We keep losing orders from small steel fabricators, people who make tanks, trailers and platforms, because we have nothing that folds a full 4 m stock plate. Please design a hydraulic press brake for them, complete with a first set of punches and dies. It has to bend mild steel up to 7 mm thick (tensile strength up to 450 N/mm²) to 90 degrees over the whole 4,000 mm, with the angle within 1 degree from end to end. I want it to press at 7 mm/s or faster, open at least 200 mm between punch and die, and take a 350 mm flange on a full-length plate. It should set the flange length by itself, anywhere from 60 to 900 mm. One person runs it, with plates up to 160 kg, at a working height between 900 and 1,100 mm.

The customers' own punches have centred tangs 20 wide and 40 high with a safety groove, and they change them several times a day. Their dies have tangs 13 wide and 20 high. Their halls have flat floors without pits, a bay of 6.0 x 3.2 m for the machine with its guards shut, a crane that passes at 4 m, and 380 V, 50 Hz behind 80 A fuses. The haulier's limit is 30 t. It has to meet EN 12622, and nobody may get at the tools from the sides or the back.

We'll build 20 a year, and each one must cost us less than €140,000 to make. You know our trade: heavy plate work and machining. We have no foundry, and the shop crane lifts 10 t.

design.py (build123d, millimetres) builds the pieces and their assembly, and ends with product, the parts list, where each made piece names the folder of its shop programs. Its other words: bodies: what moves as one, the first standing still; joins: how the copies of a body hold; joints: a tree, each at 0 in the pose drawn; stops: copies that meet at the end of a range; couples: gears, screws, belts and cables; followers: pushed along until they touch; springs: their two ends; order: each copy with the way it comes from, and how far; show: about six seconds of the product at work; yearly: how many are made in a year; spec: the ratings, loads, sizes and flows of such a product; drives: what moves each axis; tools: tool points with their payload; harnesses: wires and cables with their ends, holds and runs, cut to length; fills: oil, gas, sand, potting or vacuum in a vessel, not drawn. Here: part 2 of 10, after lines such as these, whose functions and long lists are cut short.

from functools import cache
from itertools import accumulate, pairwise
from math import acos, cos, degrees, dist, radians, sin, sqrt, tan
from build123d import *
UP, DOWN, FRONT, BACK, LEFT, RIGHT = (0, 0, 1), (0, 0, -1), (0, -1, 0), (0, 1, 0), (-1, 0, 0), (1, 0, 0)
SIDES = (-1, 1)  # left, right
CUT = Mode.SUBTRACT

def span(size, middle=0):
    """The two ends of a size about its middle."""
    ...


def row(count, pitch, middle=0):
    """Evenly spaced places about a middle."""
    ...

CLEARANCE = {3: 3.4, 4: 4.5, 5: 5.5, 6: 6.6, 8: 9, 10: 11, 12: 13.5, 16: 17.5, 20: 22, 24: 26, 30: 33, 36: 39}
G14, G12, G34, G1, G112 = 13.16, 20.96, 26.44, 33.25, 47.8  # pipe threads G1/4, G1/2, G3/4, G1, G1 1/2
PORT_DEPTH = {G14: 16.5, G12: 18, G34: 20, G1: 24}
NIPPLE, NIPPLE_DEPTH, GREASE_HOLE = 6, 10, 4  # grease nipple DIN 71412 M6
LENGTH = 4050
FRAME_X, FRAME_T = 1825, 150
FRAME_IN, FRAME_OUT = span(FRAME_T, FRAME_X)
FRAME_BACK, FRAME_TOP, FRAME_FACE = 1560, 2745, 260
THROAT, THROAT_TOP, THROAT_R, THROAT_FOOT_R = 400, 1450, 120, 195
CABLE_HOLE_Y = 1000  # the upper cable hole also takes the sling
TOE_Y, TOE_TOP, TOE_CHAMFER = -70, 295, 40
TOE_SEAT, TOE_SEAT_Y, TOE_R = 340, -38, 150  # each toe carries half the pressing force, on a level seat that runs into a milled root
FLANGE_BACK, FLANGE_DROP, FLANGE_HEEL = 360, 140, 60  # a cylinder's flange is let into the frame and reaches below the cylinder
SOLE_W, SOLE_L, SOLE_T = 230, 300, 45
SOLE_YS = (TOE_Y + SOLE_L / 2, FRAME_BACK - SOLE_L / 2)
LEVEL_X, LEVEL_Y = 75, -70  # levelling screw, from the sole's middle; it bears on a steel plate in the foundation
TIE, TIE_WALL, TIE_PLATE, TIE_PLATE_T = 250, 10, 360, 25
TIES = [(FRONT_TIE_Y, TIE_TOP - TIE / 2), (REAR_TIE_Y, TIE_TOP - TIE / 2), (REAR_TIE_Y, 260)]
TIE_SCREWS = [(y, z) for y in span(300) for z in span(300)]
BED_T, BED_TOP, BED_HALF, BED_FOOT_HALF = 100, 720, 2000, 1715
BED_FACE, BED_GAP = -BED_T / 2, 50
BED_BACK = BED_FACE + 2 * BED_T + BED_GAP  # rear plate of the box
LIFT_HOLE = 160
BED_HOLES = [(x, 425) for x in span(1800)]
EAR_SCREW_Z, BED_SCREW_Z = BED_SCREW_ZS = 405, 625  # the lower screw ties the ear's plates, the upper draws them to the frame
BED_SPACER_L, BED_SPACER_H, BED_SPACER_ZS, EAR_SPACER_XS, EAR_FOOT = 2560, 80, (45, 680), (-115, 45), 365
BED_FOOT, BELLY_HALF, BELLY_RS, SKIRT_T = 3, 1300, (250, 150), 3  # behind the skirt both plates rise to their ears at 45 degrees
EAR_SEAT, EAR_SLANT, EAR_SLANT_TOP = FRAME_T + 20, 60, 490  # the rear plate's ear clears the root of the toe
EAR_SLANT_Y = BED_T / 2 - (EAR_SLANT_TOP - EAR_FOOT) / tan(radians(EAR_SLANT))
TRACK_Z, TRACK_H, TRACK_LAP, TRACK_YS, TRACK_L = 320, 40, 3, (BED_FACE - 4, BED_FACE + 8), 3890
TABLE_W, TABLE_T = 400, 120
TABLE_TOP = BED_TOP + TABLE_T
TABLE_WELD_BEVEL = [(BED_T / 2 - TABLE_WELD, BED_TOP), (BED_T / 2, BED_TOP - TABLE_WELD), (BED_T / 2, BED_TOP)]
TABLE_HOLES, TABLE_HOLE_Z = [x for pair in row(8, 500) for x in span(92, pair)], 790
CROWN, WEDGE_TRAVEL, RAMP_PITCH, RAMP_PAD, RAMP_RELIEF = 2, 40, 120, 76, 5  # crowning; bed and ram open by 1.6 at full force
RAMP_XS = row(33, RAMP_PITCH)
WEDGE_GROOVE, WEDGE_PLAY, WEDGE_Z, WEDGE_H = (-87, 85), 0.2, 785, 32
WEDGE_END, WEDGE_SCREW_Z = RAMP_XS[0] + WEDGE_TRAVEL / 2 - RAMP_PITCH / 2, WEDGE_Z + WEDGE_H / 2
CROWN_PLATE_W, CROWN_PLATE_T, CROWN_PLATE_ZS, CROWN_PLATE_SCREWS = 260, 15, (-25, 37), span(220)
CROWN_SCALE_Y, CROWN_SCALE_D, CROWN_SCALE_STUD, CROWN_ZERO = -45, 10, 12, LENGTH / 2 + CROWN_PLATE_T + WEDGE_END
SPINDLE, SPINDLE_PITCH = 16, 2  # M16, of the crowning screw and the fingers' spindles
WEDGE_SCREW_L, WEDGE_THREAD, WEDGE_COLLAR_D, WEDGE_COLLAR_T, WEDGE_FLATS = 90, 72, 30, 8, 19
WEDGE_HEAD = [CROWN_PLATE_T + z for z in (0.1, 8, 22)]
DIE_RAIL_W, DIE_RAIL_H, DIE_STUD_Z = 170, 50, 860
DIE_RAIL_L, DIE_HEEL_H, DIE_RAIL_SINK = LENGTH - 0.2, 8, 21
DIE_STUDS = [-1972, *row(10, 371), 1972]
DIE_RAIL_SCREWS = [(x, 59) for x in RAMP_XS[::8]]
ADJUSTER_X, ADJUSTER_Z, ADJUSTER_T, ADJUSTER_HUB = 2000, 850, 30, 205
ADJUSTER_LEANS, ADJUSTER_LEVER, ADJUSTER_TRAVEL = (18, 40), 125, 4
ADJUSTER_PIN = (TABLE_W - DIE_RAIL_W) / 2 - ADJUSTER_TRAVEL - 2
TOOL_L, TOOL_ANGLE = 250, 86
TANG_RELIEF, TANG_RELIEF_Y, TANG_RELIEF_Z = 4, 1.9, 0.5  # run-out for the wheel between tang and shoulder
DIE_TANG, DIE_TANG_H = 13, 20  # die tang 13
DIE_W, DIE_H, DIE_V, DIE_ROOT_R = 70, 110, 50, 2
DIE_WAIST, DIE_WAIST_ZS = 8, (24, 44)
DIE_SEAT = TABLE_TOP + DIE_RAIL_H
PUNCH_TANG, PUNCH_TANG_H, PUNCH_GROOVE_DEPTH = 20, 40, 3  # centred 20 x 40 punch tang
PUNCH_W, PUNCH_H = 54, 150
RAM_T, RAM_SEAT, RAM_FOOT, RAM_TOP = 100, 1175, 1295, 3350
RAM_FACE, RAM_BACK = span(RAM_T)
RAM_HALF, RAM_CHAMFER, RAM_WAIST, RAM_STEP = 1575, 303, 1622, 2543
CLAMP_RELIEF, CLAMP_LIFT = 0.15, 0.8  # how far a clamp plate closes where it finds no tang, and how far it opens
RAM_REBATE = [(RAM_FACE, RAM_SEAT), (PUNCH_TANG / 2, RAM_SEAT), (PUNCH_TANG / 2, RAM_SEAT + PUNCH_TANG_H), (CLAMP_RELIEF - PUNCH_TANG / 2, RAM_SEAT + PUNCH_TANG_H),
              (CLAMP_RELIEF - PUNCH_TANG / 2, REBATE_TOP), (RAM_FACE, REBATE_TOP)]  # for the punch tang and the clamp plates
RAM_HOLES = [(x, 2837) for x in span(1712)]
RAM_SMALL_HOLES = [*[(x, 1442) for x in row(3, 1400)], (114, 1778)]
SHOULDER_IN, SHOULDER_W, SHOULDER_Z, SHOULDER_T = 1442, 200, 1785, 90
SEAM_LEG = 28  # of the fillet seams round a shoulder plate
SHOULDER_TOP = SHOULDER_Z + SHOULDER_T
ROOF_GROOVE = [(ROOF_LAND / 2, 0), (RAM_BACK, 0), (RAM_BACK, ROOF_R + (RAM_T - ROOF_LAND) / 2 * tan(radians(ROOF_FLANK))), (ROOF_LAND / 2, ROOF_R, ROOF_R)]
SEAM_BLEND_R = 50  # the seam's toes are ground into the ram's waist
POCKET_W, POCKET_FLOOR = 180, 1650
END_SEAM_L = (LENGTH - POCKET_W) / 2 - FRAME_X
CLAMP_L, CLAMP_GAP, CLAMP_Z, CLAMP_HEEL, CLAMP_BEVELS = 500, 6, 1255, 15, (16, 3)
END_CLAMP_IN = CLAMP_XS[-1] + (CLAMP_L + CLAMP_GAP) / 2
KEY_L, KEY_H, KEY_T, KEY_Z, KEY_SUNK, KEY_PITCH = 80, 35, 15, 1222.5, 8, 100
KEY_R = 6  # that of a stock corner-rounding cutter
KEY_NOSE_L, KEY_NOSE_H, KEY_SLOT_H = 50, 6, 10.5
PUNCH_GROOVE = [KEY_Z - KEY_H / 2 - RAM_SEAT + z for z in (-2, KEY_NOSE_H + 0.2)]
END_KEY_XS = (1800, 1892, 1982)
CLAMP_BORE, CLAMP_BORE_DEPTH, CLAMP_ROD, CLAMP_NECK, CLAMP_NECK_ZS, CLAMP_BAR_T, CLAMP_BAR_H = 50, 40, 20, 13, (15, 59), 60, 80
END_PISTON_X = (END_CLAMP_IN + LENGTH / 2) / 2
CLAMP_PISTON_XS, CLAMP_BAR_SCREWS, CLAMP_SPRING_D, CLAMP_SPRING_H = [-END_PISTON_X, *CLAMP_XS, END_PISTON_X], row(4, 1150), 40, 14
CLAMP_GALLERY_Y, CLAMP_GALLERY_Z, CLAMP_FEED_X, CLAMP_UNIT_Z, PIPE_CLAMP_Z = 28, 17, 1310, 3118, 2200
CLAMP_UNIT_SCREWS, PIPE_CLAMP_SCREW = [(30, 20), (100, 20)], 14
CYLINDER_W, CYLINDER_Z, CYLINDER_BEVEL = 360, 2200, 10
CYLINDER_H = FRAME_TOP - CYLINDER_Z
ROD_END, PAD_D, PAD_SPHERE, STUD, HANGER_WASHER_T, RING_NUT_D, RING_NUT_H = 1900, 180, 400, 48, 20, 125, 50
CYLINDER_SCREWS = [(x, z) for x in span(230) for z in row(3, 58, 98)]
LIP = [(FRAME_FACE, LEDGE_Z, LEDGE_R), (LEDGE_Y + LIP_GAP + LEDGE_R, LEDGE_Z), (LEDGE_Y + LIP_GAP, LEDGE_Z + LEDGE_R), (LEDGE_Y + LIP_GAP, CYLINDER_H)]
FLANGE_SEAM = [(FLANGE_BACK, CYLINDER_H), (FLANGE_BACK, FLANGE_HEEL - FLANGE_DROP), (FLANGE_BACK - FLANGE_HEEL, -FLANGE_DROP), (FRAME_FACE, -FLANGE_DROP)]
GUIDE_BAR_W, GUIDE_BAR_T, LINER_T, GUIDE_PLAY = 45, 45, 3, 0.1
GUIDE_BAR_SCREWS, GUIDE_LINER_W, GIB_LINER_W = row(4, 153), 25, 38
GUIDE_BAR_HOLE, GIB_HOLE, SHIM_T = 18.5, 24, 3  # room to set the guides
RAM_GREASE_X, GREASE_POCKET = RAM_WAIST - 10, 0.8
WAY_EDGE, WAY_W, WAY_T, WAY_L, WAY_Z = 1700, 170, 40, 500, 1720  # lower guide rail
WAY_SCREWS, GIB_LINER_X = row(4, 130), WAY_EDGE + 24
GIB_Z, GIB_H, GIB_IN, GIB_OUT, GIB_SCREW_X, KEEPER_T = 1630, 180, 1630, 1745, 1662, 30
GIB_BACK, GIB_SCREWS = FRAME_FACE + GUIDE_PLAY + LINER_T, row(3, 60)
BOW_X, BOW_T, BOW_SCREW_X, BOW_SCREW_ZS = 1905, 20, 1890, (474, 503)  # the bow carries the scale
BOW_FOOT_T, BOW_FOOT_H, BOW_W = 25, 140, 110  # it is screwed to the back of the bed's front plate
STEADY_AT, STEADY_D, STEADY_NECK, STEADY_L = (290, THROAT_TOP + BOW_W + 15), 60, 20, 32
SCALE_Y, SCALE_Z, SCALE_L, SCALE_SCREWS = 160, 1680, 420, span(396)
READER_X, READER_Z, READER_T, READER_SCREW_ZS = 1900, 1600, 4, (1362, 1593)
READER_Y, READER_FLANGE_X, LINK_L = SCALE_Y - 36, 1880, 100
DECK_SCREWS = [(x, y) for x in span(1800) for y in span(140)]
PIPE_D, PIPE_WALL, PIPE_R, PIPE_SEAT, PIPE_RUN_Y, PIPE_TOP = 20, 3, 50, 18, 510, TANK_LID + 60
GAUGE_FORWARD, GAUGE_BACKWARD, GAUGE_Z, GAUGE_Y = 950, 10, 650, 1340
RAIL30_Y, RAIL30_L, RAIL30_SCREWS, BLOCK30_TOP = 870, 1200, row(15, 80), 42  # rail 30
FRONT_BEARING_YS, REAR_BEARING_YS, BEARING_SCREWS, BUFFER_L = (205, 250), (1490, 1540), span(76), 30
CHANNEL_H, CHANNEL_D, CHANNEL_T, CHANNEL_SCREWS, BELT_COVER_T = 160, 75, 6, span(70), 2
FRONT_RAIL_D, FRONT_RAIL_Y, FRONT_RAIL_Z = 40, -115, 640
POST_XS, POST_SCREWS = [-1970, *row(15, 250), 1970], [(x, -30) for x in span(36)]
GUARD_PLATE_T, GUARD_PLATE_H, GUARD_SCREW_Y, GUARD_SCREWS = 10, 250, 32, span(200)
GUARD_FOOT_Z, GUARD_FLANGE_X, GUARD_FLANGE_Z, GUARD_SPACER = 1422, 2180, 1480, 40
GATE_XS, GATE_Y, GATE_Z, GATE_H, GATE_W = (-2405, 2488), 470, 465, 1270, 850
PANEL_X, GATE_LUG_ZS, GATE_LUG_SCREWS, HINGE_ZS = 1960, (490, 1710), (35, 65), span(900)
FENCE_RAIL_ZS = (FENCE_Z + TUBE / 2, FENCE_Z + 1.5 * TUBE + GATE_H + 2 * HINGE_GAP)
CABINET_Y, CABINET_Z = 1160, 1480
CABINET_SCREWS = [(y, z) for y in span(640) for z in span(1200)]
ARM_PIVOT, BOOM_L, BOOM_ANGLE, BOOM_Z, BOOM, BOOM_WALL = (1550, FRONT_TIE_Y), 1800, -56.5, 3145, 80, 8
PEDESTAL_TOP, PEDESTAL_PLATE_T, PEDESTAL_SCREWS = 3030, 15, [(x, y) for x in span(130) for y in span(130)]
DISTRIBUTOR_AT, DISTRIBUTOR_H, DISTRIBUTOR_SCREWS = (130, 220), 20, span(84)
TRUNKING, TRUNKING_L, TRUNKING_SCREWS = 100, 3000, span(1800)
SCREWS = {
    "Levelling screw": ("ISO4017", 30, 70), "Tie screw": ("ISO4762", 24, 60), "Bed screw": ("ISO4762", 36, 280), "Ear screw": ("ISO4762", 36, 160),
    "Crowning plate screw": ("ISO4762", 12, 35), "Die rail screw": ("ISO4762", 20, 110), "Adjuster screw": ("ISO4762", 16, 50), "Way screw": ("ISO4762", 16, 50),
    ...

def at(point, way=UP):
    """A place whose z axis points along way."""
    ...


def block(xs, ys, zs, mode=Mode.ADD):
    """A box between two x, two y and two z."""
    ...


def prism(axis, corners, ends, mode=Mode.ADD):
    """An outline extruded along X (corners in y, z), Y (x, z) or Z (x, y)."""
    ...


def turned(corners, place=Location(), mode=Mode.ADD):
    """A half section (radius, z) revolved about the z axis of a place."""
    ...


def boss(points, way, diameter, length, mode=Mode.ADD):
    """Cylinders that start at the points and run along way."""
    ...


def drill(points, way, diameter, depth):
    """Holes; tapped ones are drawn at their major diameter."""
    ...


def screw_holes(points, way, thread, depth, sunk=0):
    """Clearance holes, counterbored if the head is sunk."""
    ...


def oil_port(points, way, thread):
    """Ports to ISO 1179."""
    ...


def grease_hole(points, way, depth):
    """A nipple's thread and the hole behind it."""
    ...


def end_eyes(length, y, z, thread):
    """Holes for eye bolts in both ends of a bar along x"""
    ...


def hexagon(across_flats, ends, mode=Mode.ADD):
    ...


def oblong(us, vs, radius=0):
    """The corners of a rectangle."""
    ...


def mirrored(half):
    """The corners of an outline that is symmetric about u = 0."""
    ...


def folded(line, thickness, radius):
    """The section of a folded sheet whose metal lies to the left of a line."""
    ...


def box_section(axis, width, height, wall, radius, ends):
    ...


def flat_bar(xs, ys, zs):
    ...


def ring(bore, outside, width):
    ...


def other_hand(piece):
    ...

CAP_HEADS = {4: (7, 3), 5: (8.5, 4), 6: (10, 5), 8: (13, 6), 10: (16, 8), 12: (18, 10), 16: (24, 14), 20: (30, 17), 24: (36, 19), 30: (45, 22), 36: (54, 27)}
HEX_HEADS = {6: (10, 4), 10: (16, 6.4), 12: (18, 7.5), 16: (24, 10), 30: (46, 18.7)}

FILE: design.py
@cache
def make_screw(standard, thread, length):
    with BuildPart() as screw:
        boss([(0, 0, 0)], DOWN, thread, length)
        if standard == "ISO4762":
            head, key = CAP_HEADS[thread]
            boss([(0, 0, 0)], UP, head, thread)
            hexagon(key, (0.45 * thread, thread), CUT)
        elif standard == "ISO4017":
            hexagon(HEX_HEADS[thread][0], (0, HEX_HEADS[thread][1]))
        elif standard == "ISO7380":
            turned([(0, 0), (0.95 * thread, 0), (0.86 * thread, 0.22 * thread), (0.4 * thread, 0.55 * thread), (0, 0.55 * thread)])
            hexagon(0.6 * thread, (0.2 * thread, thread), CUT)
        elif standard == "ISO10642":
            turned([(0, 0), (1.12 * thread, 0), (0, -1.12 * thread)])
            hexagon(0.65 * thread, (-0.4 * thread, 0), CUT)
        elif standard == "ISO4026":
            hexagon(0.5 * thread, (-0.5 * thread, 0), CUT)
    return screw.part


def screws(job, points, way, frames=(Location(),)):
    """Copies of a screw, their heads toward way, at points in each of the frames."""
    return [frame * at(point, way) * make_screw(*SCREWS[job]) for frame in frames for point in points]


def paired_screws(job, points, way):
    """The same on the left and the right; points and way are those of the right side."""
    return [copy for s in SIDES for copy in screws(job, [(s * x, y, z) for x, y, z in points], (s * way[0], *way[1:]))]


@cache
def make_nut(thread, height):
    with BuildPart() as nut:
        hexagon(HEX_HEADS[thread][0], (0, height))
        drill([(0, 0, 0)], UP, thread, height)
    return nut.part


@cache
def make_plug(thread):
    """Socket screw plug with a collar."""
    with BuildPart() as plug:
        boss([(0, 0, 0)], DOWN, thread, 12)
        boss([(0, 0, 0)], UP, round(thread + 5), 4)
        hexagon(round(thread / 2), (-4, 4), CUT)
    return plug.part


@cache
def make_fitting(thread, pipe):
    """Straight cutting-ring fitting with its nut; the pipe bottoms at PIPE_SEAT."""
    with BuildPart() as fitting:
        boss([(0, 0, -12)], UP, thread, 30)
        hexagon(pipe + 10, (0, 10))
        hexagon(pipe + 12, (14, 34))
        drill([(0, 0, -12)], UP, 0.65 * pipe, 46)
        drill([(0, 0, PIPE_SEAT)], UP, pipe, 20)
    return fitting.part


@cache
def make_grease_nipple():
    with BuildPart() as nipple:
        turned([(0, -5.5), (NIPPLE / 2, -5.5), (NIPPLE / 2, 4), (2.3, 6), (3.25, 8, 1), (2, 10.5), (0, 10.5)])
        hexagon(7, (0, 3))
        drill([(0, 0, -5.5)], UP, 2, 16)
    return nipple.part


@cache
def make_insert(hole, head, length, bore=0, lip=3):
    """Plastic plug or cable bush, pressed into a hole along -z. Its three barbed ribs are 0.6 oversize; they are drawn as pressed"""
    root, crest = hole / 2 - 0.5, hole / 2 + 0.04
    ribs = [corner for z in row(3, 2, -6) for corner in ((crest, z), (root, z))]
    with BuildPart() as insert:
        turned([(bore / 2, -length), (root, -length), *ribs, (crest, -2.5), (crest, 0), (head / 2, 0), (head / 2, lip, lip - 1), (bore / 2, lip)])
    return insert.part


@cache
def make_clamp_lever(thread, stud, reach):
    """Adjustable clamp lever; the stud points to -z and the handle to +x."""
    with BuildPart() as lever:
        boss([(0, 0, 0)], DOWN, thread, stud)
        turned([(0, 0), (thread, 0), (thread, 8), (1.2 * thread, 10), (1.2 * thread, 30, 4), (0, 30)])
        prism("Y", [(0, 14), (reach, 38, 3), (reach, 48, 3), (0, 28)], span(1.3 * thread))
    return lever.part


# Frame

FRAME_OUTLINE = [(TOE_Y, SOLE_T), (FRAME_BACK, SOLE_T), (FRAME_BACK, FRAME_TOP), *[(y, CYLINDER_Z + z) for y, z in FLANGE_SEAM], (FRAME_FACE, THROAT_TOP),
                 (THROAT, THROAT_TOP, THROAT_R), (THROAT, BED_TOP, THROAT_FOOT_R), (BED_BACK, BED_TOP), (BED_BACK, TOE_SEAT, TOE_R), (TOE_SEAT_Y, TOE_SEAT),
                 (TOE_SEAT_Y, TOE_TOP), (TOE_Y, TOE_TOP - TOE_CHAMFER)]


def side_frame(side):
    """C-frame about its middle plane, with the seats of all that is screwed to it."""
    inner, outward, inward = -side * FRAME_T / 2, (side, 0, 0), (-side, 0, 0)
    with BuildPart() as frame:
        prism("X", FRAME_OUTLINE, span(FRAME_T))
        drill([(inner, CABLE_HOLE_Y, z) for y, z in TIES[1:]], outward, LIFT_HOLE, FRAME_T)
        drill([(0, BED_BACK, BED_SCREW_Z)], BACK, 36, 80)
        drill([(0, FRAME_FACE, WAY_Z + z) for z in WAY_SCREWS], BACK, 16, 35)
        drill([(-inner, *STEADY_AT)], inward, 10, 24)
        drill([(inner, y + u, z + v) for y, z in TIES for u, v in TIE_SCREWS], outward, 24, 45)
        drill([(inner, RAIL30_Y + y, GAUGE_Z) for y in RAIL30_SCREWS], outward, 8, 22)
        drill([(inner, sum(ys) / 2, GAUGE_Z + z) for ys in (FRONT_BEARING_YS, REAR_BEARING_YS) for z in BEARING_SCREWS], outward, 10, 26)
        drill([(-inner, GATE_Y + y, z) for y in GATE_LUG_SCREWS for z in GATE_LUG_ZS], inward, 12, 26)
        drill([(0, FRAME_BACK, GAUGE_Z + z) for z in CHANNEL_SCREWS], FRONT, 12, 26)
        drill([(0, FRAME_BACK, z) for z in FENCE_RAIL_ZS], FRONT, 10, 28)
        if side > 0:
            drill([(-inner, CABINET_Y + y, CABINET_Z + z) for y, z in CABINET_SCREWS], inward, 12, 30)
    return frame.part


def make_left_frame():
    return side_frame(-1)


def make_right_frame():
    return side_frame(1)


@cache
def make_sole():
    """Runs under the whole frame, with a lug at each end for a levelling screw and an anchor."""
    inner, outer = span(SOLE_W)
    with BuildPart() as sole:
        prism("Z", [(inner, TOE_Y), (outer, TOE_Y), (outer, TOE_Y + SOLE_L), (inner + FRAME_T, TOE_Y + SOLE_L, 40), (inner + FRAME_T, FRAME_BACK - SOLE_L, 40),
                    (outer, FRAME_BACK - SOLE_L), (outer, FRAME_BACK), (inner, FRAME_BACK)], span(SOLE_T))
        drill([(LEVEL_X, y + LEVEL_Y, SOLE_T / 2) for y in SOLE_YS], DOWN, 30, SOLE_T)
        screw_holes([(LEVEL_X, y - LEVEL_Y, SOLE_T / 2) for y in SOLE_YS], DOWN, 30, SOLE_T)
    return sole.part


@cache
def make_cylinder_flange():
    """Its lip takes the cylinder's thrust, and the screws the tilt"""
    with BuildPart() as flange:
        # welded through the frame's whole thickness by a K seam, tested by ultrasound, its toes ground; the seam is drawn filled
        prism("X", [*LIP, *FLANGE_SEAM], span(CYLINDER_W))
        screw_holes([(x, FRAME_FACE, z) for x, z in CYLINDER_SCREWS], BACK, 36, FLANGE_BACK - FRAME_FACE)
        drill([(DISTRIBUTOR_AT[0] + x, DISTRIBUTOR_AT[1], CYLINDER_H) for x in DISTRIBUTOR_SCREWS], DOWN, 4, 14)
    return flange.part


def tie(screw_places, trunking_side):
    with BuildPart() as beam:
        box_section("X", TIE, TIE, TIE_WALL, 2 * TIE_WALL, span(2 * (FRAME_IN - TIE_PLATE_T)))
        drill([(0, 0, -TIE / 2)], UP, 10, TIE_WALL)  # vent
        drill([(x, y, TIE / 2) for x, y in screw_places], DOWN, 10, TIE_WALL)
        drill([(x, 0, 0) for x in TRUNKING_SCREWS], trunking_side, 6, TIE)
    return beam.part


def make_front_tie():
    return tie([*DECK_SCREWS, *[(ARM_PIVOT[0] + x, y) for x, y in PEDESTAL_SCREWS]], BACK)


@cache
def make_rear_tie():
    return tie(DECK_SCREWS, FRONT)


@cache
def make_tie_plate():
    with BuildPart() as plate:
        prism("X", oblong(span(TIE_PLATE), span(TIE_PLATE), 20), span(TIE_PLATE_T))
        screw_holes([(-TIE_PLATE_T / 2, y, z) for y, z in TIE_SCREWS], RIGHT, 24, TIE_PLATE_T)
    return plate.part


# Bed, table and dies

def bed_plate(foot, radius, ear):
    """The outline and holes that both plates of the bed have; the ears reach over the frames' toes."""
    prism("Y", mirrored([(BELLY_HALF, BED_FOOT), (BELLY_HALF + foot - BED_FOOT, foot, radius), *ear]), span(BED_T))
    drill([(x, BED_FACE, z) for x, z in BED_HOLES], BACK, LIFT_HOLE, BED_T)


def make_bed_front_plate():
    with BuildPart() as plate:
        bed_plate(TOE_SEAT, BELLY_RS[0], [(BED_HALF - 38, TOE_SEAT, 15), (BED_HALF, 590), (BED_HALF, BED_TOP)])
        screw_holes([(s * FRAME_X, BED_FACE, z) for s in SIDES for z in BED_SCREW_ZS], BACK, 36, BED_T, 36)
        block(span(LENGTH), TRACK_YS, span(TRACK_H, TRACK_Z + TRACK_LAP), CUT)
        drill([(x + u, BED_FACE, FRONT_RAIL_Z + v) for x in POST_XS for u, v in POST_SCREWS], BACK, 8, 20)
        screw_holes([(s * BOW_SCREW_X, BED_FACE, z) for s in SIDES for z in BOW_SCREW_ZS], BACK, 12, BED_T, 12)
    return plate.part


def make_bed_rear_plate():
    with BuildPart() as plate:
        bed_plate(EAR_FOOT, BELLY_RS[1], [(FRAME_OUT, EAR_FOOT), (FRAME_OUT, BED_TOP)])
        screw_holes([(s * FRAME_X, BED_FACE, BED_SCREW_Z) for s in SIDES], BACK, 36, BED_T)
        drill([(s * FRAME_X, BED_FACE, EAR_SCREW_Z) for s in SIDES], BACK, 36, BED_T)
        for s in SIDES:
            prism("X", [(EAR_SLANT_Y, EAR_FOOT), (BED_T / 2, EAR_FOOT), (BED_T / 2, EAR_SLANT_TOP)], span(EAR_SEAT, s * FRAME_X), CUT)
        prism("X", TABLE_WELD_BEVEL, span(LENGTH), CUT)
    return plate.part


@cache
def make_bed_spacer():
    return flat_bar(span(BED_SPACER_L), span(BED_GAP), span(BED_SPACER_H))


@cache
def make_ear_spacer():
    with BuildPart() as spacer:
        block(EAR_SPACER_XS, span(BED_GAP), (EAR_FOOT, BED_TOP))
        screw_holes([(0, -BED_GAP / 2, z) for z in BED_SCREW_ZS], BACK, 36, BED_GAP)
    return spacer.part


def make_roller_track():
    return flat_bar(span(TRACK_L), TRACK_YS, span(TRACK_H, TRACK_LAP))


def make_bed_skirt():
    """Closes the bed's front from toe to toe."""
    return flat_bar(span(2 * BED_FOOT_HALF), (-SKIRT_T, 0), (BED_FOOT, TRACK_Z + TRACK_LAP - TRACK_H / 2))


def make_table():
    front, back = span(TABLE_W)
    with BuildPart() as table:
        block(span(LENGTH), (front, back), (0, TABLE_T))
        block(span(LENGTH), WEDGE_GROOVE, (WEDGE_Z - BED_TOP, TABLE_T), CUT)  # its rear wall is the die rail's datum
        drill([(x, y, WEDGE_Z - BED_TOP) for x, y in DIE_RAIL_SCREWS], DOWN, 20, 36)
        drill([(x, front, TABLE_HOLE_Z - BED_TOP) for x in (*TABLE_HOLES, -ADJUSTER_X, ADJUSTER_X)], BACK, 16, 32)
        for s in SIDES:
            drill([(s * LENGTH / 2, y, WEDGE_SCREW_Z - BED_TOP) for y in CROWN_PLATE_SCREWS], (-s, 0, 0), 12, 28)
        end_eyes(LENGTH, 0, (WEDGE_Z - BED_TOP) / 2, 20)
    return table.part


def ramp(middle, offsets):
    """Points on the ramp about a middle, above the wedge's underside. The slopes follow a parabola, and so does the lift; the steepest, 1:20, locks itself."""
    slope = CROWN / WEDGE_TRAVEL * (1 - (2 * middle / LENGTH) ** 2)
    return [(middle + u, WEDGE_H + slope * u) for u in offsets]


WEDGE_RAMPS = [ramp(x, span(RAMP_PITCH, WEDGE_TRAVEL / 2)) for x in RAMP_XS]
RAIL_PADS = [ramp(x, span(RAMP_PAD)) for x in RAMP_XS]
WEDGE_SLOTS = [oblong(span(WEDGE_TRAVEL + 20, x + WEDGE_TRAVEL / 2), span(24, y), 10) for x, y in DIE_RAIL_SCREWS]  # their ends are the stops
WEDGE_TAP, CROWN_SCALE_TAP = ((WEDGE_END, y, WEDGE_H / 2) for y in (0, CROWN_SCALE_Y))


def make_crowning_wedge():
    """One bar with a wave of ramps; drawn to the left, it arches the die rail"""
    wave = [corner for corners in WEDGE_RAMPS for corner in corners]
    with BuildPart() as wedge:
        prism("Y", [(WEDGE_END, 0), *wave, (wave[-1][0], 0)], (WEDGE_GROOVE[0] + WEDGE_PLAY, WEDGE_GROOVE[1] - WEDGE_PLAY))
        for slot in WEDGE_SLOTS:
            prism("Z", slot, (0, 2 * WEDGE_H), CUT)
        drill([WEDGE_TAP], RIGHT, SPINDLE, WEDGE_THREAD + 4)
        drill([CROWN_SCALE_TAP], RIGHT, 8, CROWN_SCALE_STUD + 6)
    return wedge.part


@cache
def make_crowning_plate():
    """Closes an end of the table's groove and keeps the die rail from creeping; its notch takes the neck of the wedge screw"""
    with BuildPart() as plate:
        prism("X", oblong(span(CROWN_PLATE_W), CROWN_PLATE_ZS, 5), span(CROWN_PLATE_T))
        prism("X", oblong(span(CLEARANCE[SPINDLE]), (2 * CROWN_PLATE_ZS[0], CLEARANCE[SPINDLE] / 2), 8), span(CROWN_PLATE_T), CUT)
        screw_holes([(-CROWN_PLATE_T / 2, y, 0) for y in CROWN_PLATE_SCREWS], RIGHT, 12, CROWN_PLATE_T)
        drill([(-CROWN_PLATE_T / 2, CROWN_SCALE_Y, 0)], RIGHT, CROWN_SCALE_D + 1, CROWN_PLATE_T)
    return plate.part


def make_wedge_screw():
    """M16; collar and head embrace the plate, so it pushes and pulls the wedge. One turn, with the ram open, is 0.1 of crown"""
    shank, collar, (under, shoulder, top) = SPINDLE / 2, WEDGE_COLLAR_D / 2, WEDGE_HEAD
    with BuildPart() as screw:
        turned([(0, -WEDGE_SCREW_L), (shank - 1.5, -WEDGE_SCREW_L), (shank, 1.5 - WEDGE_SCREW_L), (shank, -WEDGE_COLLAR_T), (collar, -WEDGE_COLLAR_T), (collar, 0), (shank, 0),
                (shank, under), (collar, under), (collar, shoulder), (0, shoulder)])
        hexagon(WEDGE_FLATS, (shoulder, top))
    return screw.part


CROWN_TICKS = row(11, WEDGE_TRAVEL / 10, CROWN_ZERO - WEDGE_TRAVEL / 2)


def make_crown_scale():
    """Comes out of the plate with the wedge; each ring that shows is 0.2 of crown"""
    radius = CROWN_SCALE_D / 2
    with BuildPart() as rod:
        turned([(0, -CROWN_SCALE_STUD), (3, -CROWN_SCALE_STUD), (4, 1 - CROWN_SCALE_STUD), (4, -3), (3, -3), (3, 0), (radius, 0), (radius, CROWN_ZERO + 4), (0, CROWN_ZERO + 4)])
        for z in CROWN_TICKS:
            turned(oblong((radius - 0.5, radius), span(1, z)), mode=CUT)
    return rod.part


def make_die_rail():
    """Its base lies on the wedge and carries the clamp bar, which rocks on the heel to nip the tangs. Disc springs under its screws let it rise."""
    (left, right), floor, base, top = span(DIE_RAIL_L), WEDGE_H + RAMP_RELIEF, TABLE_TOP - WEDGE_Z, DIE_SEAT - WEDGE_Z
    (front, back), (heel, jaw) = span(DIE_RAIL_W), span(DIE_TANG)
    with BuildPart() as rail:
        prism("X", [(front, floor), (back, floor), (back, top), (jaw, top), (jaw, base + DIE_HEEL_H), (heel, base + DIE_HEEL_H), (heel, base), (front, base)], (left, right))
        for a, b in RAIL_PADS:
            prism("Y", [a, b, (b[0], floor), (a[0], floor)], (front, back))
        drill([(x, y, top) for x, y in DIE_RAIL_SCREWS], DOWN, 24, top)
        drill([(x, y, top) for x, y in DIE_RAIL_SCREWS], DOWN, CLAMP_SPRING_D + 3, DIE_RAIL_SINK + CLAMP_SPRING_H)
        drill([(x, jaw, DIE_STUD_Z - WEDGE_Z) for x in DIE_STUDS], BACK, 16, 36)
        end_eyes(DIE_RAIL_L, (jaw + back) / 2, (base + top) / 2, 10)
    return rail.part


def make_die_clamp_bar():
    with BuildPart() as bar:
        block(span(LENGTH), (-DIE_RAIL_W / 2, -DIE_TANG / 2), (0, DIE_RAIL_H))
        chamfer(bar.edges().filter_by(Axis.X).group_by(Axis.Z)[-1].sort_by(Axis.Y)[0], 3)
        screw_holes([(x, -DIE_RAIL_W / 2, DIE_STUD_Z - TABLE_TOP) for x in DIE_STUDS], BACK, 16, DIE_RAIL_W / 2)
        end_eyes(LENGTH, -(DIE_TANG + DIE_RAIL_W) / 4, DIE_RAIL_H / 2, 10)
    return bar.part


def tang_reliefs(tang, toward, length):
    """Round grooves, cut at 45 degrees into the shoulders at z = 0; the tang points up or down."""
    slant = TANG_RELIEF / 2 * sin(radians(45))
    for s in SIDES:
        y, z = s * (tang / 2 + TANG_RELIEF_Y), toward * TANG_RELIEF_Z
        drill([(-length / 2, y, z)], RIGHT, TANG_RELIEF, length)
        prism("X", [(y, z), (y + s * slant, z - toward * slant), (y + 2 * s * slant, z)], span(length), CUT)


@cache
def make_die():
    half, depth = DIE_W / 2, DIE_V / 2 / tan(radians(TOOL_ANGLE / 2))
    low, high = DIE_WAIST_ZS
    with BuildPart() as die:
        prism("X", mirrored([(DIE_TANG / 2, -DIE_TANG_H), (DIE_TANG / 2, 0), (half, 0), (half, low - DIE_WAIST), (half - DIE_WAIST, low),
                             (half - DIE_WAIST, high), (half, high + DIE_WAIST), (half, DIE_H, 2), (DIE_V / 2, DIE_H, 5), (0, DIE_H - depth, DIE_ROOT_R)]), span(TOOL_L))
        tang_reliefs(DIE_TANG, -1, TOOL_L)
    return die.part


@cache
def make_adjuster_bracket():
    with BuildPart() as bracket:
        block(span(50), (-ADJUSTER_T, 0), (-88, 20))
        drill([(0, 0, 0)], FRONT, 16, ADJUSTER_T)
        screw_holes([(0, 0, TABLE_HOLE_Z - ADJUSTER_Z)], FRONT, 16, ADJUSTER_T)
    return bracket.part


@cache
def make_adjuster_spindle():
    """M16 spindle that pushes the die rail into line; its tip is the origin."""
    with BuildPart() as spindle:
        turned([(0, 0), (5, 0), (6, 1), (6, ADJUSTER_PIN + 3), (8, ADJUSTER_PIN + 5), (8, ADJUSTER_HUB - 15), (14, ADJUSTER_HUB - 15), (14, ADJUSTER_HUB + 12),
                (11, ADJUSTER_HUB + 15), (0, ADJUSTER_HUB + 15)])
        drill([(-14, 0, ADJUSTER_HUB)], RIGHT, 10, 28)
        drill([(-6, 0, ADJUSTER_PIN)], RIGHT, 4, 12)
    return spindle.part


@cache
def make_adjuster_lever():
    with BuildPart() as lever:
        boss([(0, 0, -10)], UP, 10, ADJUSTER_LEVER + 10)
        chamfer(lever.edges().filter_by(GeomType.CIRCLE), 1)
    return lever.part


@cache
def make_ball_knob():
    with BuildPart() as knob:
        Sphere(17.5)
        drill([(0, 0, 0)], DOWN, 10, 18)
        drill([(0, 0, -15)], DOWN, 30, 5)
    return knob.part


# Ram and punches

def roof_grooves(roof):
    """The sections (y, z) of the two weld grooves over a slot whose roof is at this height."""
    return [[(s * y, roof + z, *radius) for y, z, *radius in ROOF_GROOVE] for s in SIDES]


def make_ram():
    end = LENGTH / 2
    pocket_in, pocket_out = span(POCKET_W, FRAME_X)
    with BuildPart() as ram:
        prism("Y", mirrored([(end, RAM_SEAT), (end, SHOULDER_Z), (pocket_out, SHOULDER_Z), (pocket_out, POCKET_FLOOR, 28), (pocket_in, POCKET_FLOOR, 28),
                             (pocket_in, SHOULDER_Z), (SHOULDER_IN, SHOULDER_Z), (SHOULDER_IN, SHOULDER_TOP), (RAM_WAIST, SHOULDER_TOP), (RAM_WAIST, RAM_STEP),
                             (RAM_HALF, RAM_STEP), (RAM_HALF, RAM_TOP - RAM_CHAMFER), (RAM_HALF - RAM_CHAMFER, RAM_TOP)]), span(RAM_T))
        prism("X", RAM_REBATE, span(LENGTH), CUT)
        for s in SIDES:
            for groove in roof_grooves(SHOULDER_TOP):
                prism("X", groove, (s * SHOULDER_IN, s * RAM_WAIST), CUT)
        drill([(x, RAM_FACE, z) for x, z in RAM_HOLES], BACK, LIFT_HOLE, RAM_T)
        drill([(x, RAM_FACE, z) for x, z in RAM_SMALL_HOLES], BACK, 45, RAM_T)
        drill([(s * READER_X, RAM_FACE, z) for s in SIDES for z in READER_SCREW_ZS], BACK, 20, RAM_T - 30)
        drill([(s * READER_X, RAM_BACK, z) for s in SIDES for z in READER_SCREW_ZS], FRONT, 12, 30)
        drill([(s * 1563, RAM_FACE, 2463) for s in SIDES], BACK, 12, 25)  # for the shipping locks
        drill([(x, RAM_BACK, CLAMP_Z) for x in CLAMP_PISTON_XS], FRONT, CLAMP_ROD + 2, RAM_T)
        drill([(x, -PUNCH_TANG / 2, CLAMP_Z) for x in CLAMP_PISTON_XS], BACK, CLAMP_SPRING_D + 1, CLAMP_SPRING_H)
        drill([(x, RAM_BACK, CLAMP_Z - 10) for x in CLAMP_BAR_SCREWS], FRONT, 10, 26)
        drill([(CLAMP_FEED_X + x, RAM_BACK, CLAMP_UNIT_Z + z) for x, z in CLAMP_UNIT_SCREWS], FRONT, 10, 26)
        drill([(s * GIB_SCREW_X, RAM_BACK, GIB_Z + z) for s in SIDES for z in GIB_SCREWS], FRONT, 20, 46)
        for s in SIDES:
            drill([(s * end, GUARD_SCREW_Y, GUARD_FOOT_Z + z) for z in GUARD_SCREWS], (-s, 0, 0), 10, 22)
        drill([(CLAMP_FEED_X + PIPE_CLAMP_SCREW, RAM_BACK, PIPE_CLAMP_Z)], FRONT, 6, 16)
        # grease for the upper guides
        grease_hole([(s * RAM_GREASE_X, 0, RAM_STEP) for s in SIDES], DOWN, 30)
        drill([(s * RAM_GREASE_X, RAM_FACE, RAM_STEP - 30) for s in SIDES], BACK, 2 * GREASE_HOLE, RAM_T)
    return ram.part


SHOULDER_BEVEL = [(SHOULDER_IN - FRAME_X + x, SHOULDER_T + z) for x, z in ((-1, -4), (9, 6), (-1, 6))]  # clears the corner of the ram's slot
SHOULDER_RELIEF = oblong(span(90), span(2, SHOULDER_T))  # the thrust pad bears on either side of it, near the walls of the ram's pocket


@cache
def make_shoulder_plate():
    with BuildPart() as plate:
        block((SHOULDER_IN - FRAME_X, LENGTH / 2 - FRAME_X), span(SHOULDER_W), (0, SHOULDER_T))
        prism("Y", SHOULDER_BEVEL, span(SHOULDER_W), CUT)
        prism("Y", SHOULDER_RELIEF, span(SHOULDER_W), CUT)
        drill([(0, 0, 0)], UP, STUD + 6, SHOULDER_T)
    return plate.part


@cache
def make_shoulder_seam():
    """Fillet of weld metal on both faces of the ram, from the pocket round the shoulder plate's inner end to the waist.
    Each stroke pulls the plate from the slot's roof, so there it is welded through, tested by ultrasound, and ground at its toes."""
    inner, waist, face, top = SHOULDER_IN - FRAME_X, RAM_WAIST - FRAME_X, RAM_T / 2, SHOULDER_T + SEAM_LEG
    toe, wide = inner - SEAM_LEG, face + SEAM_LEG
    with BuildPart() as seam:
        prism("X", mirrored([(face, -SEAM_LEG), (wide, 0), (wide, SHOULDER_T), (face, top)]), (toe, -POCKET_W / 2))
        prism("Z", [(toe, -face), (inner, -wide), (0, -wide), (0, wide), (inner, wide), (toe, face)], (-SEAM_LEG, top), Mode.INTERSECT)
        prism("Y", [(inner, 0), (0, 0), (0, top), (waist, top), (waist + SEAM_LEG, SHOULDER_T), (inner, SHOULDER_T)], span(SHOULDER_W), CUT)
        prism("Y", [(toe, -SEAM_LEG), (0, -SEAM_LEG), (0, 0), (waist, 0), (waist, top), (toe, top)], span(RAM_T), CUT)
        for groove in roof_grooves(SHOULDER_T):
            prism("X", groove, (inner, waist))
        block((waist, waist + SEAM_BLEND_R), span(RAM_T), (SHOULDER_T, SHOULDER_T + SEAM_BLEND_R))
        drill([(waist + SEAM_BLEND_R, -face, SHOULDER_T + SEAM_BLEND_R)], BACK, 2 * SEAM_BLEND_R, RAM_T)
    return seam.part

@cache
def make_end_seam():
    """Fillet of weld metal under a shoulder plate, between the pocket and the ram's end."""
    with BuildPart() as seam:
        prism("X", [(RAM_BACK, 0), (RAM_BACK + SEAM_LEG, 0), (RAM_BACK, -SEAM_LEG)], span(END_SEAM_L))
    return seam.part


@cache
def make_data_plate():
    with BuildPart() as plate:
        prism("Y", oblong(span(198), span(150), 4), (-1, 0))
    return plate.part


def clamp_plate(ends, piston, keys):
    """Hangs on one piston, rocks on its heel and presses the tang against the ram."""
    inner, top, key_z = -PUNCH_TANG / 2, RAM_FOOT - RAM_SEAT, KEY_Z - RAM_SEAT
    nose = key_z - KEY_H / 2
    with BuildPart() as plate:
        lower, upper = CLAMP_BEVELS
        prism("X", [(inner, 0), (inner, top - CLAMP_HEEL), (inner + CLAMP_RELIEF, top - CLAMP_HEEL), (inner + CLAMP_RELIEF, top), (RAM_FACE + upper, top),
                    (RAM_FACE, top - upper), (RAM_FACE, lower), (RAM_FACE + lower, 0)], ends)
        block(ends, (RAM_FACE, RAM_FACE + KEY_SUNK), span(KEY_H + 0.2, key_z), CUT)
        for x in keys:
            prism("Y", oblong(span(KEY_NOSE_L + KEY_SLOT_H + 1, x), (nose - 0.1, nose - 0.1 + KEY_SLOT_H), 5.2), (RAM_FACE, inner), CUT)
        drill([(x, RAM_FACE + KEY_SUNK, key_z) for x in keys], BACK, 5, 12)
        drill([(piston, inner, CLAMP_Z - RAM_SEAT)], FRONT, 16, 26)
    return plate.part


@cache
def make_clamp_plate():
    return clamp_plate(span(CLAMP_L - CLAMP_GAP), 0, row(5, KEY_PITCH))


@cache
def make_right_clamp_plate():
    return clamp_plate((0, LENGTH / 2 - END_CLAMP_IN), END_PISTON_X - END_CLAMP_IN, [x - END_CLAMP_IN for x in END_KEY_XS])


def make_left_clamp_plate():
    return other_hand(make_right_clamp_plate())


@cache
def make_safety_key():
    """Its nose stands in the tang's groove, so that a loosened punch can't fall, but slides along the ram and out at its end."""
    low, high = span(KEY_H)
    with BuildPart() as key:
        prism("X", [(0, low), (0, high), (-KEY_T, high, KEY_R), (-KEY_T, low, KEY_R)], span(KEY_L))
        block(span(KEY_NOSE_L), (0, -RAM_FACE - KEY_SUNK - PUNCH_TANG / 2 + 2.5), (low, low + KEY_NOSE_H))
        screw_holes([(0, -KEY_T, 0)], BACK, 5, KEY_T, KEY_T - KEY_SUNK)
    return key.part


def make_clamp_bar():
    """Nine short cylinders on one oil gallery"""
    with BuildPart() as bar:
        block(span(LENGTH), (0, CLAMP_BAR_T), span(CLAMP_BAR_H))
        rod, bore = CLAMP_ROD / 2, CLAMP_BORE / 2
        for x in CLAMP_PISTON_XS:
            turned([(0, 0), (bore + 1.5, 0), (bore, 1.5), (bore, CLAMP_BORE_DEPTH), (rod + 1, CLAMP_BORE_DEPTH), (rod, CLAMP_BORE_DEPTH + 1), (rod, CLAMP_BAR_T),
                    (0, CLAMP_BAR_T)], at((x, CLAMP_BAR_T, 0), FRONT), CUT)
        drill([(-LENGTH / 2, CLAMP_GALLERY_Y, CLAMP_GALLERY_Z)], RIGHT, 14, LENGTH)
        for s in SIDES:
            oil_port([(s * LENGTH / 2, CLAMP_GALLERY_Y, CLAMP_GALLERY_Z)], (-s, 0, 0), G12)
        oil_port([(CLAMP_FEED_X, CLAMP_GALLERY_Y, CLAMP_BAR_H / 2)], DOWN, G14)
        drill([(CLAMP_FEED_X, CLAMP_GALLERY_Y, CLAMP_GALLERY_Z)], UP, 8, 15)
        screw_holes([(x, 0, -10) for x in CLAMP_BAR_SCREWS], BACK, 10, CLAMP_BAR_T)
    return bar.part


@cache
def make_clamp_piston():
    """Screws into the clamp plate at z = 0. Oil under its head draws the plate in with 41 kN; its collar stops the plate when it opens.
    The long neck bends as the plate rocks, so that the piston stays true in its bores."""
    rod, head = CLAMP_ROD / 2 - 0.03, CLAMP_BORE / 2 - 0.04
    collar = PUNCH_TANG / 2 + RAM_BACK + CLAMP_BAR_T - CLAMP_BORE_DEPTH + CLAMP_LIFT
    with BuildPart() as piston:
        turned([(0, -20), (6.5, -20), (8, -18.5), (8, -4), (6.5, -4), (6.5, 0), (rod - 0.5, 0), (rod, 1.5), (rod, 68), (8, 68), (8, 71.2), (rod, 71.2), (rod, collar),
                (15, collar), (15, 94), (head - 1, 94), (head, 96), (head, 102), (22.5, 102), (22.5, 106), (head, 106), (head, 117), (head - 1, 118), (0, 118)])
        turned(oblong((CLAMP_NECK / 2, CLAMP_ROD / 2), CLAMP_NECK_ZS), mode=CUT)
        drill([(x, 0, 118) for x in span(30)], DOWN, 6, 8)  # for a pin spanner
    return piston.part


@cache
def make_clamp_spring():
    """Five discs in series. In a pocket of the ram they open a clamp plate when the oil is let off; in the die rail they hold it down"""
    heights, radii = row(6, (CLAMP_SPRING_H - 2) / 5, CLAMP_SPRING_H / 2), (CLAMP_ROD / 2 + 0.2, CLAMP_SPRING_D / 2)
    with BuildPart() as stack:
        for k, (low, high) in enumerate(zip(heights, heights[1:])):
            near, far = radii[::-1] if k % 2 else radii
            turned([(near, low - 1), (far, high - 1), (far, high + 1), (near, low + 1)])
    return stack.part


def make_clamp_unit():
    """Small power pack; its seat valve keeps the punches clamped when the power fails. Its outlet is the origin's x."""
    with BuildPart() as unit:
        block((-20, 130), (0, 120), (0, 100))
        boss([(-20, 65, 50)], LEFT, 120, 190)  # motor
        boss([(80, 70, 0)], DOWN, 95, 180)  # reservoir
        boss([(130, 50, 66)], RIGHT, 52, 122)
        block((160, 194), span(30, 50), (85, 128))
        drill([(0, CLAMP_GALLERY_Y, 0)], UP, G14, 13)
        drill([(0, CLAMP_GALLERY_Y, 0)], UP, 7, 40)
        screw_holes([(x, 0, z) for x, z in CLAMP_UNIT_SCREWS], BACK, 10, 120)
    return unit.part


def make_clamp_pipe():
    return ring(7, 10, CLAMP_UNIT_Z - CLAMP_Z - CLAMP_BAR_H / 2 - 2 * PIPE_SEAT)


def make_pipe_clamp():
    with BuildPart() as clamp:
        prism("Z", oblong((-10, 24), (0, 40), 2), span(30))
        drill([(0, CLAMP_GALLERY_Y, -15)], UP, 10, 30)
        block((0, 24), span(1, CLAMP_GALLERY_Y), span(30), CUT)
        screw_holes([(PIPE_CLAMP_SCREW, 0, 0)], BACK, 6, 40)
    return clamp.part


@cache
def make_punch():
    half, tang = PUNCH_W / 2, PUNCH_TANG / 2
    flank = half / tan(radians(TOOL_ANGLE / 2))
    with BuildPart() as tool:
        prism("X", mirrored([(0, -PUNCH_H - 1, 2), (half, flank - PUNCH_H - 1), (half, 0), (tang, 0), (tang, PUNCH_TANG_H)]), span(TOOL_L))
        block(span(TOOL_L), (-tang, PUNCH_GROOVE_DEPTH - tang), PUNCH_GROOVE, CUT)  # safety groove
        tang_reliefs(PUNCH_TANG, 1, TOOL_L)
    return tool.part


# Ram guides and scales

@cache
def make_guide_bar():
    """Its wide holes let it be set to the ram on a feeler gauge, and set up again as the liner wears."""
    with BuildPart() as bar:
        Box(GUIDE_BAR_W, GUIDE_BAR_T, CYLINDER_H)
        drill([(-GUIDE_BAR_W / 2, 0, z) for z in GUIDE_BAR_SCREWS], RIGHT, GUIDE_BAR_HOLE, GUIDE_BAR_W)
    return bar.part


def liner(width, length, pockets):
    """Its running face looks toward +y, and has slanted pockets that hold grease"""
    with BuildPart() as strip:
        Box(width, LINER_T, length)
        with BuildSketch(Plane.XZ.offset(-LINER_T / 2)):
            with Locations(*[(0, z) for z in row(pockets, length / pockets)]):
                SlotCenterToCenter(width - 7, GREASE_HOLE, rotation=45)
        extrude(amount=GREASE_POCKET, mode=CUT)
    return strip.part


@cache
def make_guide_liner():
    return liner(GUIDE_LINER_W, CYLINDER_H - 5, 9)


@cache
def make_way():
    """Lower guide rail; its screws lie on x = 0"""
    with BuildPart() as way:
        block((WAY_EDGE - FRAME_X, WAY_EDGE + WAY_W - FRAME_X), (-WAY_T, 0), span(WAY_L))
        screw_holes([(0, -WAY_T, z) for z in WAY_SCREWS], BACK, 16, WAY_T, 17)
        # one nipple feeds the three liners at mid-stroke
        grease_hole([(WAY_EDGE + WAY_W - FRAME_X, -WAY_T / 2, 0)], LEFT, WAY_W)
        drill([(GIB_LINER_X - FRAME_X, 0, 0)], FRONT, GREASE_HOLE, WAY_T)
        for s in SIDES:
            drill([(WAY_EDGE + WAY_W / 2 - FRAME_X, -WAY_T / 2, s * WAY_L / 2)], (0, 0, -s), 10, 20)  # for an eye bolt
    return way.part


GIB_XS = [x - GIB_SCREW_X for x in (GIB_IN, WAY_EDGE - GUIDE_PLAY - LINER_T, GIB_OUT)]  # inner side, heel, outer side


@cache
def make_gib():
    """Its wide holes let it be set sideways to the way."""
    (inner, heel, outer), foot, seat, back = GIB_XS, RAM_BACK + SHIM_T, FRAME_FACE - WAY_T - GUIDE_PLAY - LINER_T, GIB_BACK - SHIM_T
    with BuildPart() as gib:
        prism("Z", [(inner, foot), (outer, foot), (outer, seat), (heel, seat), (heel, back), (inner, back)], span(GIB_H))
        drill([(0, foot, z) for z in GIB_SCREWS], BACK, GIB_HOLE, back)
    return gib.part


def guide_shim(xs):
    """Ground to suit"""
    with BuildPart() as shim:
        block(xs, (0, SHIM_T), span(GIB_H))
        drill([(0, 0, z) for z in GIB_SCREWS], BACK, 21, SHIM_T)
    return shim.part


@cache
def make_gib_shim():
    """Sets the punch over the die's centre."""
    return guide_shim(GIB_XS[::2])


@cache
def make_keeper_shim():
    """Sets the guide's play, and takes up its wear."""
    return guide_shim(GIB_XS[:2])


@cache
def make_gib_keeper():
    with BuildPart() as keeper:
        block((GIB_IN - GIB_SCREW_X, GIB_OUT - GIB_SCREW_X), (0, KEEPER_T), span(GIB_H))
        screw_holes([(0, 0, z) for z in GIB_SCREWS], BACK, 20, KEEPER_T)
    return keeper.part


@cache
def make_gib_liner():
    return liner(GIB_LINER_W, GIB_H, 5)


@cache
def make_scale_bow():
    """Reaches round the throat from the bed, so that the frame's stretch isn't measured"""
    foot, low, high = BED_T / 2 + BOW_FOOT_T, *span(BOW_FOOT_H - 20, sum(BOW_SCREW_ZS) / 2)
    front, neck, back, arm, top = SCALE_Y - 20, SCALE_Y + 60, THROAT + BOW_W, THROAT_TOP + BOW_W, SCALE_Z + SCALE_L / 2
    with BuildPart() as bow:
        prism("X", [(foot, low), (back, low + 120, 60), (back, arm, 60), (neck, arm, 30), (neck - 30, top), (front, top),
                    (front, THROAT_TOP), (THROAT, THROAT_TOP, 60), (THROAT, high + 90, 60), (foot, high)], span(BOW_T))
        drill([(-BOW_T / 2, SCALE_Y, SCALE_Z + z) for z in SCALE_SCREWS], RIGHT, 5, BOW_T)
    return bow.part


STEADY_GROOVE = span(BOW_T + 2 * GUIDE_PLAY, BOW_X + BOW_T / 2 - FRAME_OUT)


@cache
def make_bow_steady():
    """A spool on the frame. Its groove holds the bow's upper arm sideways, and leaves it free in its own plane"""
    with BuildPart() as spool:
        turned(oblong((CLEARANCE[10] / 2, STEADY_D / 2), (0, STEADY_L)))
        turned(oblong((STEADY_NECK / 2, STEADY_D / 2), STEADY_GROOVE), mode=CUT)
    return spool.part


@cache
def make_bow_foot():
    with BuildPart() as foot:
        block((-15, 45), (0, BOW_FOOT_T), span(BOW_FOOT_H))
        drill([(0, 0, z) for z in span(BOW_SCREW_ZS[1] - BOW_SCREW_ZS[0])], BACK, 12, BOW_FOOT_T)
    return foot.part


@cache
def make_linear_scale():
    with BuildPart() as housing:
        Box(18, 46, SCALE_L)
        block(span(6.2), (-23, 5), span(SCALE_L - 60), CUT)
        screw_holes([(-9, 0, z) for z in SCALE_SCREWS], RIGHT, 5, 18)
    return housing.part


@cache
def make_scale_reader():
    """It runs in the housing on its own ball-bearing carriage."""
    with BuildPart() as reader:
        block(span(18), (-48, -24), span(80))
        block(span(6), (-24, 4.9), span(60))
        drill([(-9, READER_Y - SCALE_Y, 0)], RIGHT, 4, 18)
    return reader.part


LINK_REACH = (BOW_X + BOW_T - READER_FLANGE_X) / 2


@cache
def make_reader_link():
    """A rod with a ball joint at each end: the reader follows the ram's stroke, but not its tilt or play"""
    with BuildPart() as link:
        boss([(0, 0, 0)], DOWN, 6, LINK_L)
        for z, way in ((0, RIGHT), (-LINK_L, LEFT)):
            turned([(0, -6), (7, -6, 4), (7, 6, 2), (4, 6), (4, LINK_REACH), (0, LINK_REACH)], at((0, 0, z), way))
        boss([(LINK_REACH, 0, 0)], RIGHT, 4, 10)
        drill([(-LINK_REACH, 0, -LINK_L)], RIGHT, 4, 14)
    return link.part


@cache
def make_right_reader_bracket():
    face = READER_FLANGE_X - READER_X
    with BuildPart() as bracket:
        prism("Z", folded([(face - READER_T, READER_Y + 10), (face - READER_T, RAM_BACK), (20, RAM_BACK)], READER_T, READER_T), (READER_SCREW_ZS[0] - 25, READER_SCREW_ZS[1] + 25))
        screw_holes([(0, RAM_BACK, z) for z in READER_SCREW_ZS], BACK, 12, READER_T)
        screw_holes([(face, READER_Y, READER_Z - LINK_L)], LEFT, 4, READER_T)
    return bracket.part


def make_left_reader_bracket():
    return other_hand(make_right_reader_bracket())


# Cylinders

def plug_seat(point, way):
    """G1/2 port with a spot face that sinks the plug's collar."""
    drill([point], way, 34, 4)
    drill([point], way, G12, 4 + PORT_DEPTH[G12])
